**Kick-off memo: single-port QSFP cage with cooling and indicator lights**

Our customers build network switches and cards. They want one ready-made cage per port that guides, latches, shields and cools a QSFP module, and brings four status lights to the front panel. Technicians swap modules by hand with the rack running. We expect 200,000 a year.

**Fixed by the module and host (SFF-8436 / SFF-8662)**
- Port 18.65 x 8.8 mm, ±0.1. Modules are 18.35 mm wide and 8.4 to 8.5 mm high.
- Module stop 29.9 ±0.1 mm behind the latching edges, and at most 48.2 mm behind the cage's front.
- Insertion 60 N at most, withdrawal 30 N at most, connector included. A latched module holds against 125 N. Release takes 6 N at most per latch.
- Standard footprint of twelve plated 1.05 mm holes. The board won't be soldered a second time.
- The host's connector, 18.2 x 12.8 x 5.35 mm, starts 2.9 mm before the stop.
- Panel opening 20.0 x 10.15 mm, about 4 mm behind the cage's front, to be earthed to the cage all round.
- Panel window for the lights: 11.0 to 14.5 mm above the board, 16.5 mm wide. The LEDs, up to 1 mm high, go on the board where we ask.

**Targets**
- Module case below 70 °C at 3.5 W, in 35 °C air at about 2 m/s. Some hosts blow from the front, others from the side.
- Room: 23 mm wide, 75 mm long, 26 mm above the board. Mass 25 g at most.
- Service from -55 to 85 °C, indoors.
- The lights stay in place under a 10 N thumb push.
- Factory cost below US$3.

We are a precision stamping and assembly shop. The line has no furnace or curing oven. Final fitting is by hand, so nothing may need adjusting.

## Design

**What the panel opening leaves me**

The port is 18.70 mm wide inside and the panel opening is 20.0 mm, so each side has 0.65 mm for the wall and its earthing contact. A die-cast housing with 0.6 mm walls would leave 0.05 mm for the contact. Folded strip of 0.25 mm leaves 0.40 mm, so the cage is sheet metal, 19.2 x 9.35 mm outside.

I draw the port 0.05 mm over its nominal 18.65 x 8.8 mm, because the bands of the earthing springs take 0.1 mm off it. At nominal size it would measure 18.55 x 8.7 mm between them, which is the lower limit, and at least half the cages would fail the gauge. At 18.70 x 8.85 mm it keeps 0.05 mm to either limit.

I make it from two stampings. The shell is roof, two sides and rear wall; the floor is separate and ends before the connector. A single wrapped blank would save a piece, but its floor would have to fold from the same lower edges that carry the board pins, and the last fold would close a tube round its tool. With two channels, each stays open to the die. The price is a weld.

The material follows from the latches and that weld. Nickel silver forms well, but its zinc boils off under a laser. We have no furnace for brazing, and its heat would soften the latches. I choose stainless 304, bought rolled to a yield of 760 MPa.

**Latching and stopping the module**

Each side wall has a tongue 8 mm long and 3 mm wide, lanced from it and leaning 4° inward. The tip stands about 0.55 mm inside the wall and catches a centred module by 0.38 mm. Pushing it out by 0.5 mm takes 3EId/L³, about 2.2 N, at a root stress of 3Etd/2L², about 565 MPa.

A pull of 125 N loads each tongue end-on with 62.5 N. With the root clamped and the tip propped in the module's pocket, it buckles at 20.2EI/L², about 240 N. The pull then goes through the walls into twelve needle-eye pins. They are 1.24 mm wide over the eye, so they grip a 1.05 mm hole without solder.

The stop is a tab 10 mm wide, folded down from the roof. The module overlaps it by 1.05 mm. With 60 N in the middle of that overlap the lever is 1.0 mm, and the stress is 60 x 1.0 / 0.104, about 575 MPa.

**Getting heat out of a module that must slide**

A fixed heat sink has to clear the module. A gap of 0.3 mm of air over 413 mm² is 28 K/W, or 98 K at 3.5 W, so the sink must touch. I let it float in a window in the roof. A boss reaches 0.65 mm into the port, and an 8.5 mm module lifts it by 0.3 mm, riding in over a 30° ramp.

Long fins would suit air from the front and block air from the side. I use 75 pins, 5 across and 15 along. Pins and base give about 5,000 mm². At an assumed 50 W/m²K the sink runs 14 K above the air. A dry joint of 1,000 W/m²K adds 8 K, so the case should be near 57 °C.

Copper is out on mass: the sink's 2,900 mm³ would weigh 26 g, against 8 g in aluminium. Cost rules out milling 75 pins from solid. A 6063 extrusion gives five fins, and straight saw cuts turn them into pins. The 1.6 mm cuts are 11.1 mm deep, seven times their width, and I don't want to go deeper although there is height to spare.

Screws with coil springs would press the sink down, but they are loose pieces that need setting by hand. I use one clip of 0.25 mm spring steel 301, a closed frame that snaps over four hooks in the walls. Two straps, 2.5 mm wide and 19.5 mm long, cross grooves in the sink's base, and two rungs between them press on it. Fully clamped straps would give 2 x 192EI/L³, 33 N/mm; I estimate 29. With 4 N of preload, that makes 13 N on a module. The clip's corners meet the groove floors at 0.78 mm and end the lift.

The module also drags the sink along. The stop's fold holds the boss on the way in, and two small roof tabs hold the base on the way out. Each leaves 0.15 mm of play, less than the 0.4 mm between ramp and window edge.

**Four lights past a heat sink**

The 23 mm strip leaves 1.9 mm beside the cage, too little for a 2.5 mm light rod. Rods over the pins would have to drop more than 11 mm in the last 9.5 mm before the panel. So they run between the pins. The channels are 3.05 mm wide and the inner fins 1.0 mm, which sets a pitch of 4.05 mm for rods and LEDs. The length limit leaves 16 mm behind the rear wall, so the LED row goes there, 5.8 mm behind it.

Rods, crossbars and a locating toe are one clear polycarbonate moulding, which saves handling four loose rods. Acrylic is clear too, but softens much closer to 85 °C. The rods pass 0.27 mm above the clip at full lift. An opaque PA6 V0 support holds the legs over the LEDs, screens them from one another and snaps into the rear wall.

**Earthing**

Four strips of 0.05 mm stainless 304 wrap the edges of the mouth. Outside, their crests stand 0.67 mm off the wall, so the panel presses them by about 0.27 mm. Inside they stand 0.49 mm off and touch the module. Four fingers at the floor's rear are meant to press on the board before the connector. Leaning 3°, their 6.8 mm reach 0.36 mm down, and the board lies 0.35 mm below the floor, so they barely touch it. They must lean further, by an angle still to be worked out together with the floor's bow.

**Making and fitting**

Shell, floor and clip come from progressive dies, with one thickness throughout each piece. The shell and floor burrs face outward, where brushing breaks the edges by 0.05 mm, so the latching edges stay square. The springs are slit, arched and folded from foil. The sink is sawn, milled, cross-cut and black anodised. Both plastics are injection moulded; the light pipe's mould parts along the middle of the rods, and its legs lean 9° to release. We buy strip in temper, extrusion and resin. The host supplies board, connector and LEDs.

1. Pinch the shell's walls, snap the floor on from below, and laser weld round a sizing mandrel of 18.70 x 8.85 mm.
2. Slide the four springs on from the front and weld them.
3. Lower the sink into its window and press the clip down over the hooks.
4. Lower the light pipe with its rear raised, slide its toe into the roof's staple and swing the rear down.
5. Push the support on from behind until it snaps.

**Check against the brief**

- Port: met by size, 18.70 x 8.85 mm between bare walls and 18.60 x 8.75 mm at the spring bands, which leaves 0.05 mm to either limit. Each cage is gauged; how many keep within that 0.05 mm is to be tested.
- Stop: met, 29.9 mm behind the latch tips and 48.08 mm behind the springs' folds.
- Insertion and withdrawal: to be tested. Friction at 0.3 on sink, floor, springs and latches is about 14 N, which leaves 16 N for the connector on withdrawal.
- 125 N pull: the tongues hold by calculation; the pins' grip in the board is to be tested.
- Release: met, about 2.2 N per latch.
- Footprint and connector room: met. The side pins stand 18.95 mm apart, 0.025 mm inside the centres of their holes, and the connector has 0.5 mm to the rear wall.
- Panel earthing: contact on all four sides by size; shielding to be tested.
- Earthing to the board before the connector: missed. The floor's fingers barely touch the board, and their angle and the floor's bow have to be worked out.
- Case temperature: to be tested, from the front and the side.
- Room: met, 20.5 mm wide over the free springs, 66.8 mm long, and 23.2 mm high at full lift.
- Mass: met, about 17 g.
- -55 to 85 °C: to be tested.
- Lights: met for position, 11.5 to 14.0 mm up and 14.7 mm wide. Room for the LEDs is met too: the legs end 1.15 mm above the board, 0.15 mm over a 1 mm LED. The 10 N push is to be tested.
- Cost: not costed. The sawn extrusion, the one-piece light pipe and the snap fits serve it.

I accept some weak spots. The rods fill about 14% of each sink channel. A lifted sink leaves a 0.3 mm gap round its window. In an empty port the earthing fingers, once they lean far enough, bow the floor's rear edge up until a module presses it back; my estimate of 0.13 mm has to be worked out afresh. Nothing seals out dust.

The model below still has the 3° fingers. They are cut into the floor's die, so I don't release that die until their angle is settled.

design.py (build123d, millimetres) builds the pieces and their assembly, and ends with product, the parts list, where each made piece names the folder of its shop programs. Its other words: bodies: what moves as one, the first standing still; joins: how the copies of a body hold; joints: a tree, each at 0 in the pose drawn; flexible: thin and springy; stops: copies that meet at the end of a range; order: each copy with the way it comes from, and how far; show: about six seconds of the product at work; stands: false if it is held, hung or bolted down; mounted: what a wall, door or bench holds; bends: pressed aside as the other moves; part_of: the larger machine; limbs: a latch, tab or flap that bends as part of its piece; yearly: how many are made in a year; spec: the ratings, loads, sizes and flows of such a product; turn: leaves its place by turning.

FILE: design.py
"""Single-port QSFP cage with a riding pin-fin heat sink and four light pipes."""
from math import cos, degrees, radians, sin, tan

from build123d import *


# Cage: the mouth is at x = 0, and heights count from the cage's underside
T, R = 0.25, 0.25  # strip, and inside radius of its folds
LAP, RELIEF, CORNER = 0.02, 0.15, 0.15  # play in a lap, run-out past a fold, radius of punched corners
EDGE_BREAK = 0.05  # brushed onto the cut edges of shell and floor: a fifth of the strip
PORT_W, PORT_H = 18.7, 8.85  # QSFP cage, SFF-8436: 18.65 x 8.8, and 0.05 more for the bands of the EMI springs
MODULE_W, MODULE_H = 18.35, 8.5  # QSFP module, SFF-8436
SIDE, ROOF = PORT_W / 2 + T, PORT_H + 2 * T
STOP_X, STOP_W, STOP_DROP = -47.9, 10, 1.4  # a QSFP module's nose is 48.2 or more from its stop face
LATCH_X, LATCH_Z, LATCH_L, LATCH_W, LATCH_ANGLE = STOP_X + 29.9, 3.6, 8, 3, 4  # QSFP latch
LATCH_SWING = LATCH_ANGLE - degrees((PORT_W - MODULE_W) / 2 / LATCH_L)  # as far as a centred module pushes it
REAR_X = STOP_X - 10.4 - T  # room for the QSFP connector, which is 5.35 high
WINDOW_X, WINDOW_W, REAR_FOLD_W = -16.5, 14.2, 17.4
SLIT, LANCE_R = 0.3, 1  # round each lanced tab, and at its root
LOCK_Z, LOCK_L, LOCK_W, LOCK_ANGLE, LOCK_PLAY = 2.6, 1.4, 1.2, 17, 0.2
HOOK_Z, HOOK_L, HOOK_W, HOOK_ANGLE, HOOK_SPAN = 5.6, 1.7, 2.2, 15, 20
FLAP_TOP, FLAP_STEP, FLAP_NARROW, FLAP_WIDE = 8.5, 4.7, 1.5, 4.6
FLAP_LOCK_X, FLAP_LOCK_Z = REAR_X + 3.3, 2.3

# QSFP footprint: twelve holes of 1.05, in rows 19 apart that are staggered by half a pitch; the walls' pins stand 18.95 apart
NEAR, FAR = -1, 1
PEG_X, PIN_PITCH = REAR_X + T / 2 + 10.6, 9  # the footprint's datum: the connector's pegs, 10.6 before the rear pins
PIN_XS = {NEAR: [PEG_X + 7.6 + i * PIN_PITCH for i in (3, 2, 1, 0)] + [PEG_X - 3.1]}
PIN_XS[FAR] = [x - PIN_PITCH / 2 for x in PIN_XS[NEAR]]
STANDOFF, TAIL, REAR_PIN_SPAN = 0.35, 2.05, 7.2
LEG_W, NECK_W, PIN_W, TIP_W, EYE_W, EYE_L = 2, 0.8, 1.25, 0.5, 0.5, 1.4  # needle eye
CAGE_Z = TAIL + STANDOFF  # the tips of the pins are at z = 0

# Floor: its flanges pass outside the pins, and rise between them in tabs
NOSE_X, FLOOR_X, FLOOR_W = -9.3, -44.2, 17.8  # behind the nose it is narrow, so that the walls can spring in at the locks
FLANGE_X, FLANGE_Z, FLANGE_H, TAB_H = NOSE_X - SLIT, 1, 2.4, 3.3
FLARE, FLARE_ANGLE = 0.4, 20  # at the tabs' tips: it leads the walls in
EARTH_FINGERS, EARTH_PITCH, EARTH_L, EARTH_W, EARTH_ANGLE = 4, 4, 6.8, 1.5, 3  # they press on the board before the connector

# EMI springs: outside they meet a QSFP bezel of 20.0 x 10.15, inside the module
FINGER_PITCH, FINGER_GAP, FINGER_L, WIDE_FINGERS, SIDE_FINGERS = 2.9, 0.4, 7.3, 6, 3
BAND, ROOT_R, CREST_R, OUTER_FLANK, OUTER_ANGLE = 1.2, 0.5, 4, 1.8, 15
FOIL, INNER_R, INNER_FLANK, INNER_ANGLE, INNER_TIP = 0.05, 6, 0.6, 13, 0.06  # the crests stand 0.5 off the wall
TONGUE_W, TONGUE_FLAT, TONGUE_DIP, TONGUE_TIP, TONGUE_ANGLE = 0.9, 0.65, 0.1, 0.55, 25
SLOT_X, SLOT_L, SLOT_W = -8.3, 1.4, 1.2  # windows in which the fingers' tongues slide

# Heat sink: heights count from the roof
SINK_FRONT, SINK_REAR, SINK_H, BASE_H = -13.5, -58.1, 12.7, 1.6
FIN_W, EDGE_FIN_W, CHANNEL, CHANNELS, FIN_R = 1, 1.8, 3.05, 4, 0.3
SINK_W = 2 * EDGE_FIN_W + (CHANNELS - 1) * FIN_W + CHANNELS * CHANNEL
ROW_T, ROW_PITCH, ROW_GROUPS = 1.2, 2.8, (4, 5, 6)
GROOVE_W, GROOVE_Z = 2.8, 0.45
ROW_XS = [SINK_FRONT - (sum(ROW_GROUPS[:g]) + i) * ROW_PITCH - g * (GROOVE_W + ROW_T - ROW_PITCH)
          for g, rows in enumerate(ROW_GROUPS) for i in range(rows)]  # front face of each row
GROOVE_XS = [ROW_XS[sum(ROW_GROUPS[:g])] + GROOVE_W / 2 for g in (1, 2)]
NOTCH_XS, NOTCH_W, NOTCH_H = (-27, -34.6), 1.5, 1.2
BOSS_H, BOSS_PLAY, RAMP_H, RAMP_ANGLE, RAMP_PLAY = 0.9, 0.15, 0.65, 30, 0.4
BOSS_FRONT, BOSS_REAR, BOSS_W = WINDOW_X - RAMP_PLAY, STOP_X + BOSS_PLAY, WINDOW_W - 2 * BOSS_PLAY
BUFFER_X, BUFFER_Y, BUFFER_W, BUFFER_H = SINK_FRONT + BOSS_PLAY, 6.3, 2.4, 1.3  # tabs of the roof that hold it as a module is drawn out
MODULE_LIFT, FULL_LIFT = BOSS_H - T - (PORT_H - MODULE_H), 0.78  # on a module, and up to the corners of the clip

# Clip
CLIP_X, CLIP_L, CLIP_Z, CLIP_R = sum(GROOVE_XS) / 2, 25, 4.4, 1
CLIP_NOTCH_W, CLIP_NOTCH_H = 4.4, 1
STRAP_W, STRAP_FREE = 2.5, 2.5  # preload in degrees: it presses with 4 N, and with 13 N on a module
RUNG_Y, RUNG_W = 1.5, 1.2  # two rungs between the straps bear on the heat sink's base, beside its middle pins

# Light pipe: its toe lies in a staple of the roof, its rear stem behind the rear wall, and its heels under the support
ROD_D, ROD_PITCH, ROD_Z, ROD_END = 2.5, CHANNEL + FIN_W, 13.5, -2.8
ROD_SPAN = (CHANNELS - 1) * ROD_PITCH
LEG_X, LEG_LEAN, ELBOW_R, SLOPE, SLOPE_R = REAR_X - 5.8, 9, 6, 6, 10
PLAY, DRAFT = 0.15, 1  # beside a moulded face, and along the mould's pull
BAR, FRONT_BAR_X = 1.4, -11.1
FRONT_BAR_Z = ROD_Z - (FRONT_BAR_X - SINK_FRONT) * tan(radians(SLOPE))
REAR_BAR_X, REAR_BAR_Z, REAR_BAR_L = REAR_X - PLAY - BAR / 2, 13.2, 15.4
HEEL_Z, HEEL_T, HEEL_L, HEEL_W, HEEL_PLAY = 2.1, 1.3, 2.2, 2.3, 0.25
STAPLE_X, STAPLE_W, STAPLE_H, FITTING_TILT = -12.5, 3, 2.6, 4.2
TOE_L, TOE_W, TOE_Z, TOE_H, TOE_DRAFT = 0.8, 1.3, 0.9, 1, 2

SUPPORT_TOP, SCREEN_TOP, SEAT_W, WEB, BACK_T = 3.6, 7.6, ROD_D + 2 * PLAY, 0.9, 1.1
SUPPORT_W, COMB_H = SEAT_W + 2 * WEB, SUPPORT_TOP - HEEL_Z - HEEL_PLAY
ARM_X, ARM_T, ARM_H, BARB, BARB_L = 2, 0.9, 2.2, 0.55, 0.8  # snap arms, which enter the cage above the connector
ARM_Y = ROD_PITCH + (ARM_T - BARB) / 2  # arm and barb pass between two legs

X, Y, Z = Vector(1, 0, 0), Vector(0, 1, 0), Vector(0, 0, 1)


def bent(start, heading, toward, width, folds, end=0, t=T):
    """A strip whose middle runs from start through folds of (flat before, angle, inside radius) to a last flat."""
    with BuildPart() as strip:
        with BuildSketch(Plane(start, x_dir=heading, z_dir=heading.cross(toward))):
            with BuildLine():
                point, way = Vector(), X
                for flat, angle, radius in folds:
                    if flat:
                        point = Line(point, point + way * flat) @ 1
                    arc = JernArc(point, way, radius + t / 2, angle)
                    point, way = arc @ 1, arc % 1
                if end:
                    Line(point, point + way * end)
            trace(line_width=t)
        extrude(amount=width / 2, both=True)
    return strip.part


def lance(tip, heading, toward, length, width, angle):
    """The opening in a wall, and the tab that leans out of it and reaches as far as tip."""
    root = Vector(tip) - heading * (length + SLIT)
    with BuildPart() as opening:
        with BuildSketch(Plane(root, x_dir=heading, z_dir=toward)):
            RectangleRounded(length + 2 * SLIT, width + 2 * SLIT, CORNER, align=(Align.MIN, Align.CENTER))
        extrude(amount=T / 2, both=True)
    flat = (length - (LANCE_R + T) * sin(radians(angle))) / cos(radians(angle))
    return opening.part, bent(root, heading, toward, width, [(SLIT, angle, LANCE_R)], flat)


def upright(x, y, width, height):
    """The opening in the roof, and the tab that stands up out of it with its rear face at x."""
    root = Vector(x + T + R + RELIEF, y, ROOF - T / 2)
    with BuildPart() as opening:
        with BuildSketch(Plane(root)):
            RectangleRounded(RELIEF + height + 2 * SLIT, width + 2 * SLIT, CORNER, align=(Align.MAX, Align.CENTER))
        extrude(amount=T / 2, both=True)
    return opening.part, bent(root, -X, Z, width, [(RELIEF, 90, R)], height - R)


def board_pin():
    """A leg that stands on the board, with its needle-eye pin."""
    eye_z = -STANDOFF - TAIL / 2
    half = [(LEG_W / 2, T + R), (LEG_W / 2, -STANDOFF), (NECK_W / 2, -STANDOFF), (PIN_W / 2, eye_z), (TIP_W / 2, -STANDOFF - TAIL)]
    with BuildSketch() as pin:
        Polygon(*[(-u, v) for u, v in half], *half[::-1], align=None)
        fillet(pin.vertices().filter_by_position(Axis.Y, -STANDOFF - TAIL, -STANDOFF), CORNER)
        with Locations((0, eye_z + EYE_W / 4)):
            SlotOverall(EYE_L, EYE_W, rotation=90, mode=Mode.SUBTRACT)
    return pin.sketch


def lock_window():
    """The window that catches on a lock, whose tip is at the origin and points up."""
    with BuildSketch() as window:
        with Locations((0, LOCK_PLAY)):
            RectangleRounded(LOCK_W + 2 * SLIT, LOCK_L + 2 * LOCK_PLAY, CORNER, align=(Align.CENTER, Align.MAX))
    return window.sketch


def lock_xs(side):
    """The floor's locks lie behind the latch, midway between the pins."""
    return [x - PIN_PITCH / 2 for x in PIN_XS[side][1:3]]


def deburred(stamping, outside):
    """A stamping with its cut edges broken all round its outer skin, the side of the burr; outside is a point on that skin."""
    beside = {}
    for face in stamping.faces():
        for edge in face.edges():
            beside.setdefault(edge, []).append(face)
    skin, rim = [min(stamping.faces(), key=lambda face: face.distance_to(outside))], []
    for face in skin:
        for edge in face.edges():
            a, b = beside[edge]
            if a.normal_at(edge @ 0.5).dot(b.normal_at(edge @ 0.5)) < cos(radians(1)):
                rim.append(edge)
            else:
                skin += [other for other in (a, b) if other not in skin]
    return chamfer(rim, EDGE_BREAK)


def shell_stamping():
    """Roof, side walls and rear wall, as they leave the die."""
    wall_y, roof_z, fold_z = SIDE - T / 2, ROOF - T / 2, ROOF - T - R
    wall_end, flap_y, flap_h = REAR_X + T + R + RELIEF, SIDE + LAP - R, FLAP_TOP + STANDOFF
    pin, lances = board_pin(), [upright(STAPLE_X, 0, STAPLE_W, STAPLE_H)]
    with BuildPart() as shell:
        # roof, with the heat sink's window and the module's stop
        window_end = STOP_X - T - R - RELIEF
        with BuildSketch(Plane.XY.offset(ROOF - T)):
            Rectangle(-wall_end, PORT_W - 2 * R, align=(Align.MAX, Align.CENTER))
            with Locations((WINDOW_X, 0)):
                RectangleRounded(WINDOW_X - window_end, WINDOW_W, CORNER, align=(Align.MAX, Align.CENTER), mode=Mode.SUBTRACT)
            with Locations((SLOT_X, 0)), GridLocations(0, FINGER_PITCH, 1, WIDE_FINGERS):
                RectangleRounded(SLOT_L, SLOT_W, CORNER, mode=Mode.SUBTRACT)
        extrude(amount=T)
        add(bent((window_end, 0, roof_z), X, -Z, STOP_W, [(RELIEF, 90, R)], STOP_DROP - R))
        # rear wall, down to the board, with two pins and the support's windows
        add(bent((wall_end, 0, roof_z), -X, -Z, REAR_FOLD_W, [(RELIEF, 90, R)], fold_z - FLAP_TOP))
        with BuildSketch(Plane.YZ.offset(REAR_X)):
            with Locations((0, -STANDOFF)):
                Rectangle(2 * flap_y, flap_h, align=(Align.CENTER, Align.MIN))
            with GridLocations(REAR_PIN_SPAN, 0, 2, 1):
                add(pin)
            with Locations((0, SCREEN_TOP - ARM_H / 2)), GridLocations(2 * ARM_Y - ARM_T - BARB, 0, 2, 1):
                RectangleRounded(ARM_T + BARB + 2 * PLAY, ARM_H + 2 * PLAY, CORNER, mode=Mode.SUBTRACT)
        extrude(amount=T)
        for s in (NEAR, FAR):
            # side wall: it stands on the floor at the nose, clears the floor's tabs behind that, and stands on the board beside the connector
            add(bent((wall_end / 2, s * (PORT_W / 2 - R), roof_z), Y * s, -Z, -wall_end, [(0, 90, R)]))
            with BuildSketch(Plane.XZ.offset(-s * wall_y)) as wall:
                rear_step = min(FLOOR_X - SLIT, PIN_XS[s][3] + LEG_W / 2)
                Polygon((0, fold_z), (wall_end, fold_z), (wall_end, -STANDOFF), (rear_step, -STANDOFF), (rear_step, T + R),
                        (NOSE_X, T + R), (NOSE_X, T), (0, T), align=None)
                with Locations([(x, 0) for x in PIN_XS[s]]):
                    add(pin)
                with Locations((SLOT_X, ROOF / 2)), GridLocations(0, FINGER_PITCH, 1, SIDE_FINGERS):
                    RectangleRounded(SLOT_L, SLOT_W, CORNER, mode=Mode.SUBTRACT)
            extrude(amount=T / 2, both=True)
            # flap of the rear wall, folded over the side wall
            add(bent((REAR_X + T / 2, s * flap_y, flap_h / 2 - STANDOFF), Y * s, X, flap_h, [(0, 90, R)]))
            with BuildSketch(Plane.XZ.offset(-s * (wall_y + T + LAP))) as flap:
                with Locations((REAR_X + T + R, -STANDOFF)):
                    Rectangle(FLAP_NARROW - T - R, flap_h, align=Align.MIN)
                    Rectangle(FLAP_WIDE - T - R, FLAP_STEP + STANDOFF, align=Align.MIN)
                fillet(flap.vertices().filter_by_position(Axis.X, REAR_X + FLAP_NARROW - T, 0), 2 * CORNER)
                with Locations((FLAP_LOCK_X, FLAP_LOCK_Z)):
                    add(lock_window().rotate(Axis.Z, -90), mode=Mode.SUBTRACT)
            extrude(amount=T / 2, both=True)
            # latch, clip hooks, floor locks, flap lock and the heat sink's buffer
            y, out = s * wall_y, Y * s
            lances.append(lance((LATCH_X, y, LATCH_Z), -X, -out, LATCH_L, LATCH_W, LATCH_ANGLE))
            lances += [lance((CLIP_X + e * HOOK_SPAN / 2, y, HOOK_Z), -Z, out, HOOK_L, HOOK_W, HOOK_ANGLE) for e in (-1, 1)]
            lances += [lance((x, y, LOCK_Z), Z, out, LOCK_L, LOCK_W, LOCK_ANGLE) for x in lock_xs(s)]
            lances.append(lance((FLAP_LOCK_X, y, FLAP_LOCK_Z), X, out, LOCK_L, LOCK_W, LOCK_ANGLE))
            lances.append(upright(BUFFER_X, s * BUFFER_Y, BUFFER_W, BUFFER_H))
        add([opening for opening, _ in lances], mode=Mode.SUBTRACT)
        add([tab for _, tab in lances])
        # eye of the light pipe's staple
        with BuildSketch(Plane.YZ.offset(STAPLE_X)):
            with Locations((0, ROOF + TOE_Z + TOE_H / 2)):
                RectangleRounded(TOE_W + PLAY, TOE_H + 2 * PLAY, CORNER)
        extrude(amount=T, mode=Mode.SUBTRACT)
    return shell.part


def make_shell():
    return deburred(shell_stamping(), (-BAND, 0, ROOF))


def floor_stamping():
    """Open at the rear for the host's connector."""
    window = lock_window()
    with BuildPart() as floor:
        with BuildSketch() as plate:
            Rectangle(-FLOOR_X, FLOOR_W, align=(Align.MAX, Align.CENTER))
            Rectangle(-NOSE_X, 2 * SIDE, align=(Align.MAX, Align.CENTER))
            fillet(plate.vertices(), CORNER)
            with Locations((SLOT_X, 0)), GridLocations(0, FINGER_PITCH, 1, WIDE_FINGERS):
                RectangleRounded(SLOT_L, SLOT_W, CORNER, mode=Mode.SUBTRACT)
        extrude(amount=T)
        for s in (NEAR, FAR):
            pins, flange_y = PIN_XS[s][:4], s * (SIDE + LAP + T / 2)
            tabs = list(zip([FLANGE_X] + [x - LEG_W / 2 - SLIT for x in pins], [x + LEG_W / 2 + SLIT for x in pins]))  # front and rear edges
            with BuildSketch(Plane.XZ.offset(-flange_y)) as flange:
                for front, rear in tabs:
                    with Locations((rear, T + R)):
                        Rectangle(front - rear, TAB_H - T - R, align=Align.MIN)
                with Locations((tabs[-1][1], FLANGE_Z)):
                    Rectangle(FLANGE_X - tabs[-1][1], FLANGE_H - FLANGE_Z, align=Align.MIN)
                fillet(flange.vertices().filter_by_position(Axis.Y, FLANGE_Z - LAP, FLANGE_H + LAP), CORNER)
                with Locations([(x, LOCK_Z) for x in lock_xs(s)]):
                    add(window, mode=Mode.SUBTRACT)
            extrude(amount=T / 2, both=True)
            add([bent(((a + b) / 2, s * FLOOR_W / 2, T / 2), Y * s, Z, a - b, [(SIDE + LAP - R - FLOOR_W / 2, 90, R)]) for a, b in tabs])
            add([bent(((a + b) / 2, flange_y, TAB_H), Z, Y * s, a - b, [(0, FLARE_ANGLE, R)], FLARE) for a, b in tabs[1:]])
        opening, finger = lance((FLOOR_X, 0, T / 2), -X, -Z, EARTH_L, EARTH_W, EARTH_ANGLE)
        with GridLocations(0, EARTH_PITCH, 1, EARTH_FINGERS):
            add(opening, mode=Mode.SUBTRACT)
            add(finger)
    return floor.part


def make_floor():
    return deburred(floor_stamping(), (-BAND, 0, 0))


def make_spring(fingers):
    """A strip folded over a wall's edge, which lies along y; +z is the outside of the cage. The outer tips lead it onto the wall; the inner ones lie flat."""
    width, skin = fingers * FINGER_PITCH - FINGER_GAP, (T + FOIL) / 2
    outer_arch = [(BAND, OUTER_ANGLE, ROOT_R), (OUTER_FLANK, -2 * OUTER_ANGLE, CREST_R), (OUTER_FLANK, OUTER_ANGLE, ROOT_R)]
    spoon = [(TONGUE_FLAT, -TONGUE_ANGLE, ROOT_R), (TONGUE_DIP, 2 * TONGUE_ANGLE, ROOT_R)]
    descent = INNER_FLANK + (INNER_R - ROOT_R) * tan(radians(INNER_ANGLE / 2))
    inner_arch = [(BAND, -INNER_ANGLE, INNER_R), (INNER_FLANK, 2 * INNER_ANGLE, INNER_R), (descent, -INNER_ANGLE, ROOT_R)]
    outer = bent((0, 0, skin), -X, Z, width, outer_arch + spoon, TONGUE_TIP, FOIL)
    inner = bent((0, 0, skin), X, -Z, width, [(0, 180, T / 2)] + inner_arch, INNER_TIP, FOIL)
    with BuildPart() as spring:
        add([outer, inner])
        with BuildSketch():
            with Locations((RELIEF + FINGER_GAP / 2 - BAND, 0)), GridLocations(0, FINGER_PITCH, 1, fingers - 1):
                SlotOverall(2 * FINGER_L, FINGER_GAP, align=(Align.MAX, Align.CENTER))
            with Locations((-FINGER_L, 0)), GridLocations(0, FINGER_PITCH, 1, fingers + 1):
                RectangleRounded(FINGER_L, FINGER_PITCH - TONGUE_W, CORNER, align=(Align.MAX, Align.CENTER))
        extrude(amount=ROOF, both=True, mode=Mode.SUBTRACT)
    return spring.part


def make_wide_spring():
    return make_spring(WIDE_FINGERS)


def make_side_spring():
    return make_spring(SIDE_FINGERS)


def sink_profile():
    """The extruded section: base, boss and five fins."""
    with BuildSketch() as profile:
        Rectangle(SINK_W, SINK_H, align=(Align.CENTER, Align.MIN))
        with Locations((0, BASE_H)), GridLocations(ROD_PITCH, 0, CHANNELS, 1):
            Rectangle(CHANNEL, SINK_H, align=(Align.CENTER, Align.MIN), mode=Mode.SUBTRACT)
        fillet(profile.vertices().filter_by_position(Axis.Y, BASE_H, SINK_H), FIN_R)
        Rectangle(BOSS_W, BOSS_H, align=(Align.CENTER, Align.MAX))
    return profile.sketch


def make_heat_sink():
    ramp_l = RAMP_H / tan(radians(RAMP_ANGLE))
    with BuildPart() as sink:
        with BuildSketch(Plane.YZ.offset(SINK_REAR)):
            add(sink_profile())
        extrude(amount=SINK_FRONT - SINK_REAR)
        # side view: base, rows of pins, grooves for the clip, boss with its ramp
        with BuildSketch(Plane.XZ):
            with Locations((SINK_REAR, 0)):
                Rectangle(SINK_FRONT - SINK_REAR, BASE_H, align=Align.MIN)
            with Locations([(x, 0) for x in ROW_XS]):
                Rectangle(ROW_T, SINK_H, align=(Align.MAX, Align.MIN))
            with Locations([(x, GROOVE_Z) for x in GROOVE_XS]):
                Rectangle(GROOVE_W, BASE_H, align=(Align.CENTER, Align.MIN), mode=Mode.SUBTRACT)
            Polygon((BOSS_REAR, 0), (BOSS_REAR, -BOSS_H), (BOSS_FRONT - ramp_l, -BOSS_H), (BOSS_FRONT, RAMP_H - BOSS_H), (BOSS_FRONT, 0), align=None)
        extrude(amount=SINK_W, both=True, mode=Mode.INTERSECT)
        with BuildSketch():
            with Locations([(x, s * SINK_W / 2) for x in NOTCH_XS for s in (NEAR, FAR)]):
                Circle(NOTCH_W / 2)
        extrude(amount=NOTCH_H, mode=Mode.SUBTRACT)
    return sink.part

def make_clip():
    """A closed frame of two side plates, two straps and two rungs; its origin is at the cage's underside."""
    plate_y, rise = SIDE + LAP + T / 2, BASE_H - CLIP_R
    folds = [(rise, 90, CLIP_R), (2 * (SIDE + LAP - CLIP_R), 90, CLIP_R)]
    with BuildPart() as clip:
        with BuildSketch(Plane.XZ.offset(plate_y), Plane.XZ.offset(-plate_y)) as plate:
            with Locations((0, CLIP_Z)):
                Rectangle(CLIP_L, ROOF - CLIP_Z, align=(Align.CENTER, Align.MIN))
            with Locations((0, ROOF)):
                Rectangle(CLIP_NOTCH_W, 2 * CLIP_NOTCH_H, mode=Mode.SUBTRACT)
            fillet(plate.vertices(), 2 * CORNER)
            with Locations((0, HOOK_Z - LAP)), GridLocations(HOOK_SPAN, 0, 2, 1):
                RectangleRounded(HOOK_W + 2 * SLIT, HOOK_L + SLIT, CORNER, align=(Align.CENTER, Align.MIN), mode=Mode.SUBTRACT)
        extrude(amount=T / 2, both=True)
        add([bent((x - CLIP_X, -plate_y, ROOF), Z, Y, STRAP_W, folds, rise) for x in GROOVE_XS])
        with BuildSketch(Plane.XY.offset(ROOF + BASE_H)):
            with GridLocations(0, 2 * RUNG_Y, 1, 2):
                Rectangle(GROOVE_XS[0] - GROOVE_XS[1], RUNG_W)
        extrude(amount=T)
        fillet(clip.edges().filter_by(Axis.Z).filter_by_position(Axis.Y, -RUNG_Y - RUNG_W, RUNG_Y + RUNG_W), 2 * CORNER)
    return clip.part


def rod_path():
    """The middle of a rod, in x and z; it runs on past the heel and the lens."""
    lean, slope = tan(radians(LEG_LEAN)), tan(radians(SLOPE))
    with BuildLine(Plane.XZ) as path:
        Polyline((LEG_X - lean, HEEL_Z - 1), (LEG_X + (ROD_Z - HEEL_Z) * lean, ROD_Z),
                 (SINK_FRONT, ROD_Z), (ROD_END + 1, ROD_Z - (ROD_END + 1 - SINK_FRONT) * slope))
        fillet(path.vertices().sort_by(Axis.X)[1], ELBOW_R)
        fillet(path.vertices().sort_by(Axis.X)[-2], SLOPE_R)
    return path.wire()


def foot_blank():
    """The tapered web between the middle rods, from which the light pipe's foot is cut."""
    with BuildPart() as web:
        with BuildSketch(Plane((FRONT_BAR_X + BAR / 2, 0, ROD_Z))):
            Rectangle(FRONT_BAR_X + BAR / 2 - STAPLE_X + TOE_L + PLAY, TOE_W, align=(Align.MAX, Align.CENTER))
        extrude(amount=ROOF - ROD_Z, taper=TOE_DRAFT)
    return web.part


def make_light_pipe():
    """Four rods, whose heels hang over the host's LEDs, on two crossbars, whose stems stand on the roof and the support."""
    path = rod_path()
    with BuildPart() as rod:
        with BuildSketch(Plane(path @ 0, z_dir=path % 0)):
            Circle(ROD_D / 2)
        sweep(path=path)
        split(bisect_by=Plane.XY.offset(HEEL_Z))
        split(bisect_by=Plane.YZ.offset(ROD_END), keep=Keep.BOTTOM)
        with BuildSketch(Plane.XY.offset(HEEL_Z)):
            with Locations((LEG_X - HEEL_L, 0)):
                RectangleRounded(HEEL_L + HEEL_W / 2, HEEL_W, 2 * CORNER, align=(Align.MIN, Align.CENTER))
        extrude(amount=-HEEL_T)
    # foot: its toe passes through the staple, and its shoulder butts on the staple's root
    tip, shoulder, back = STAPLE_X - TOE_L, STAPLE_X + T + PLAY, FRONT_BAR_X - BAR / 2
    with BuildPart() as foot:
        with BuildSketch(Plane.XZ.shift_origin((0, 0, ROOF))):
            Polygon((0, 0), (0, ROD_Z - ROOF), (back, ROD_Z - ROOF), (back, TOE_Z + TOE_H), (STAPLE_X, TOE_Z + TOE_H),
                    (tip, TOE_Z + TOE_H - PLAY), (tip, TOE_Z), (shoulder, TOE_Z), (shoulder, 0), align=None)
        extrude(amount=TOE_W, both=True)
        add(foot_blank(), mode=Mode.INTERSECT)
    with BuildPart() as pipe:
        with GridLocations(0, ROD_PITCH, 1, CHANNELS):
            add(rod.part)
        for x, z, length, stems, seat_z in ((FRONT_BAR_X, FRONT_BAR_Z, ROD_SPAN, 2, ROOF), (REAR_BAR_X, REAR_BAR_Z, REAR_BAR_L, 1, SCREEN_TOP)):
            with Locations((x, 0, z)):
                Box(BAR, length, BAR)
            with BuildSketch(Plane((x, 0, z - BAR / 2))):
                with GridLocations(0, 2 * ROD_PITCH, 1, stems):
                    Rectangle(BAR, BAR)
            extrude(amount=seat_z - z + BAR / 2, taper=DRAFT)
        add(foot.part)
    return pipe.part


def make_pipe_support():
    """A comb round the legs and over their heels, which butts on the rear wall and snaps into it; its origin is amid the legs, on top."""
    reach = REAR_X - LEG_X
    catch = reach + T + PLAY
    with BuildPart() as support:
        with BuildSketch() as comb:
            SlotCenterToCenter(ROD_SPAN, SUPPORT_W, rotation=90)
            Rectangle(reach, ROD_SPAN + SUPPORT_W, align=(Align.MIN, Align.CENTER))
            with Locations((-SEAT_W / 2, 0)), GridLocations(0, ROD_PITCH, 1, CHANNELS):
                SlotOverall(2 * reach, SEAT_W, align=(Align.MIN, Align.CENTER), mode=Mode.SUBTRACT)
            with Locations((ARM_X, 0)), GridLocations(0, 2 * ROD_PITCH, 1, 2):
                Rectangle(reach, ROD_PITCH, align=(Align.MIN, Align.CENTER), mode=Mode.SUBTRACT)
        extrude(amount=-COMB_H)
        # ribs, which stand on the board between the LEDs
        with BuildSketch(Plane.XY.offset(-COMB_H)):
            add(comb.sketch)
            with GridLocations(0, ROD_PITCH, 1, CHANNELS):
                Rectangle(2 * reach, SEAT_W, mode=Mode.SUBTRACT)
        extrude(amount=COMB_H - SUPPORT_TOP - STANDOFF, taper=DRAFT)
        # screens between the legs, tied by a back wall: the middle one carries the light pipe, the others the snap arms
        with BuildSketch():
            with Locations((-SUPPORT_W / 2, 0)):
                Rectangle(reach + SUPPORT_W / 2, ROD_SPAN - SEAT_W, align=(Align.MIN, Align.CENTER))
            with Locations((BACK_T - SUPPORT_W / 2, 0)), GridLocations(0, ROD_PITCH, 1, CHANNELS - 2):
                RectangleRounded(2 * reach, SEAT_W, BACK_T / 2, align=(Align.MIN, Align.CENTER), mode=Mode.SUBTRACT)
        extrude(amount=SCREEN_TOP - SUPPORT_TOP, taper=DRAFT)
        with Locations((ARM_X, 0)), GridLocations(0, 2 * ROD_PITCH, 1, 2):
            Box(reach, ROD_PITCH, SCREEN_TOP, align=(Align.MIN, Align.CENTER, Align.MIN), mode=Mode.SUBTRACT)
        with BuildSketch(Plane.XY.offset(SCREEN_TOP - SUPPORT_TOP)):
            Polygon((ARM_X, ARM_Y - ARM_T), (catch + BARB_L, ARM_Y - ARM_T), (catch + BARB_L, ARM_Y - CORNER),
                    (catch + CORNER, ARM_Y + BARB), (catch, ARM_Y + BARB), (catch, ARM_Y),
                    (ARM_X + BARB_L, ARM_Y), (ARM_X, ARM_Y + 2 * CORNER), align=None)
            mirror(about=Plane.XZ)
        extrude(amount=-ARM_H)
    return support.part


if __name__ == "__main__":
    cage, wide_spring, side_spring = Pos(0, 0, CAGE_Z), make_wide_spring(), make_side_spring()
    assembly = Compound(children=[
        cage * make_shell(),  # Shell-1
        cage * make_floor(),  # Floor-1
        cage * Pos(0, 0, ROOF - T / 2) * wide_spring,  # Wide EMI spring-1
        cage * Pos(0, 0, T / 2) * Rot(180, 0, 0) * wide_spring,  # Wide EMI spring-2
        cage * Pos(0, T / 2 - SIDE, ROOF / 2) * Rot(90, 0, 0) * side_spring,  # Side EMI spring-1
        cage * Pos(0, SIDE - T / 2, ROOF / 2) * Rot(-90, 0, 0) * side_spring,  # Side EMI spring-2
        cage * Pos(0, 0, ROOF) * make_heat_sink(),  # Heat sink-1
        cage * Pos(CLIP_X, 0, 0) * make_clip(),  # Spring clip-1
        cage * make_light_pipe(),  # Light pipe-1
        cage * Pos(LEG_X, 0, SUPPORT_TOP) * make_pipe_support(),  # Pipe support-1
    ])

LATCHES = {"near latch": NEAR, "far latch": FAR}
FULL_SWING = LATCH_ANGLE - degrees(FOIL / LATCH_L)  # with the module pushed against that wall's spring

product = {
    "name": "QSFP cage with pin-fin heat sink and light pipes",
    "yearly": 200000,
    "part_of": "network switch",
    "stands": False,
    "mounted": ["Shell-1"],  # by its pins, pressed into the host's board
    "pieces": {  # the strips are rolled to spring temper, to yield at 760 MPa (shell and floor), 965 (EMI springs) and 1250 (clip) or more
        "Shell": {"folder": "shell", "material": "stainless steel 304", "finish": "#e0e0e0 stainless steel"},
        "Floor": {"folder": "floor", "material": "stainless steel 304", "finish": "#e0e0e0 stainless steel"},
        "Wide EMI spring": {"folder": "wide_spring", "material": "stainless steel 304", "finish": "#e0e0e0 stainless steel", "flexible": True},
        "Side EMI spring": {"folder": "side_spring", "material": "stainless steel 304", "finish": "#e0e0e0 stainless steel", "flexible": True},
        "Heat sink": {"folder": "heat_sink", "material": "aluminium 6063-T6", "finish": "black anodised"},
        "Spring clip": {"folder": "clip", "material": "stainless spring steel 301", "finish": "#d8d8d8 stainless steel", "flexible": True},
        "Light pipe": {"folder": "light_pipe", "material": "PC", "finish": "clear"},
        "Pipe support": {"folder": "pipe_support", "material": "PA6 V0", "finish": "#e4e4e4 plastic"},
    },
    "bodies": {"cage": ["Shell-1"], "sink": ["Heat sink-1"]},
    "joins": [  # the light pipe has none: roof, staple, rear wall and support shut it in
        ["Floor-1", "Shell-1", "snap"],
        ["Floor-1", "Shell-1", "weld"],  # laser spots, stainless to stainless, on the tabs and along the nose, round a sizing mandrel
        ["Wide EMI spring-1", "Shell-1", "weld"],  # laser spots on the band, here and below
        ["Wide EMI spring-2", "Floor-1", "weld"],
        ["Side EMI spring-1", "Shell-1", "weld"],
        ["Side EMI spring-2", "Shell-1", "weld"],
        ["Spring clip-1", "Shell-1", "snap"],
        ["Pipe support-1", "Shell-1", "snap"],
    ],
    # the sink floats in its window, and also tilts a little as the module's nose passes under it
    "joints": [{"name": "lift", "type": "slide", "on": "cage", "moves": "sink", "at": [CLIP_X, 0, CAGE_Z + ROOF], "axis": [0, 0, 1], "range": [0, FULL_LIFT]}],
    "stops": [{"joint": "lift", "at": 0, "between": ["Heat sink-1", "Shell-1"]}],
    "bends": [["Spring clip-1", "Heat sink-1"]],  # the straps press from the start, and their stiff corners end the lift
    "limbs": [{"name": name, "of": "Shell-1", "at": [LATCH_X + LATCH_L, s * (SIDE - T / 2), LATCH_Z], "axis": [0, 0, -s], "range": [0, FULL_SWING],
               "box": [[LATCH_X - SLIT / 2, s * PORT_W / 2 - 1, LATCH_Z - (LATCH_W + SLIT) / 2],
                       [LATCH_X + LATCH_L, s * PORT_W / 2 + 1, LATCH_Z + (LATCH_W + SLIT) / 2]]} for name, s in LATCHES.items()],
    "order": [
        {"put": ["Shell-1"]},
        {"put": ["Floor-1"], "from": [0, 0, -1], "travel": 8},  # a fixture pinches the walls, so that pins and locks pass inside the flanges
        {"put": ["Wide EMI spring-1", "Wide EMI spring-2", "Side EMI spring-1", "Side EMI spring-2"], "from": [1, 0, 0], "travel": 12},
        {"put": ["Heat sink-1"], "from": [0, 0, 1], "travel": 5},  # on the welded cage
        {"put": ["Spring clip-1"], "from": [0, 0, 1], "travel": 20},
        {"put": ["Light pipe-1"], "path": [[TOE_L + T + PLAY, 0, 0], [0, 0, 24]],  # toe first into the staple, then swung down behind the rear wall
         "turn": {"at": [FRONT_BAR_X + BAR / 2, 0, CAGE_Z + ROOF], "axis": [0, 1, 0], "angle": FITTING_TILT}},
        {"put": ["Pipe support-1"], "from": [-1, 0, 0], "travel": 12},
    ],
    "show": [
        {"move": dict.fromkeys(LATCHES, LATCH_SWING), "seconds": 1},
        {"move": {"lift": MODULE_LIFT}, "seconds": 1},
        {"move": dict.fromkeys(LATCHES, 0), "seconds": 1},
        {"move": dict.fromkeys(LATCHES, LATCH_SWING), "seconds": 1},
        {"move": {"lift": 0}, "seconds": 1},
        {"move": dict.fromkeys(LATCHES, 0), "seconds": 1},
    ],
    "spec": {
        "mates": [["Shell-1", "QSFP cage"]],
        "air": {"in": [1, 0, 0], "watts": 3.5, "rise": 10, "m_s": 2, "inlet": 35},  # the module's heat, and the host's air
        "grams": 18,
        "celsius": [-55, 85],
        # a pull on a latched module: its pockets prop the tongues' tips, so the force runs along each tongue, which buckles at about 240 N
        "loads": [{"on": "Shell-1", "newtons": 125 / 2, "way": [1, s * tan(radians(LATCH_ANGLE)), 0],
                   "at": [LATCH_X, s * (SIDE - T / 2 - LATCH_L * tan(radians(LATCH_ANGLE))), CAGE_Z + LATCH_Z]} for s in (NEAR, FAR)]
        + [{"on": "Shell-1", "newtons": 60, "way": [-1, 0, 0], "at": [STOP_X, 0, CAGE_Z + T + MODULE_H]}],  # a module pushed home, at its top edge
    },
}
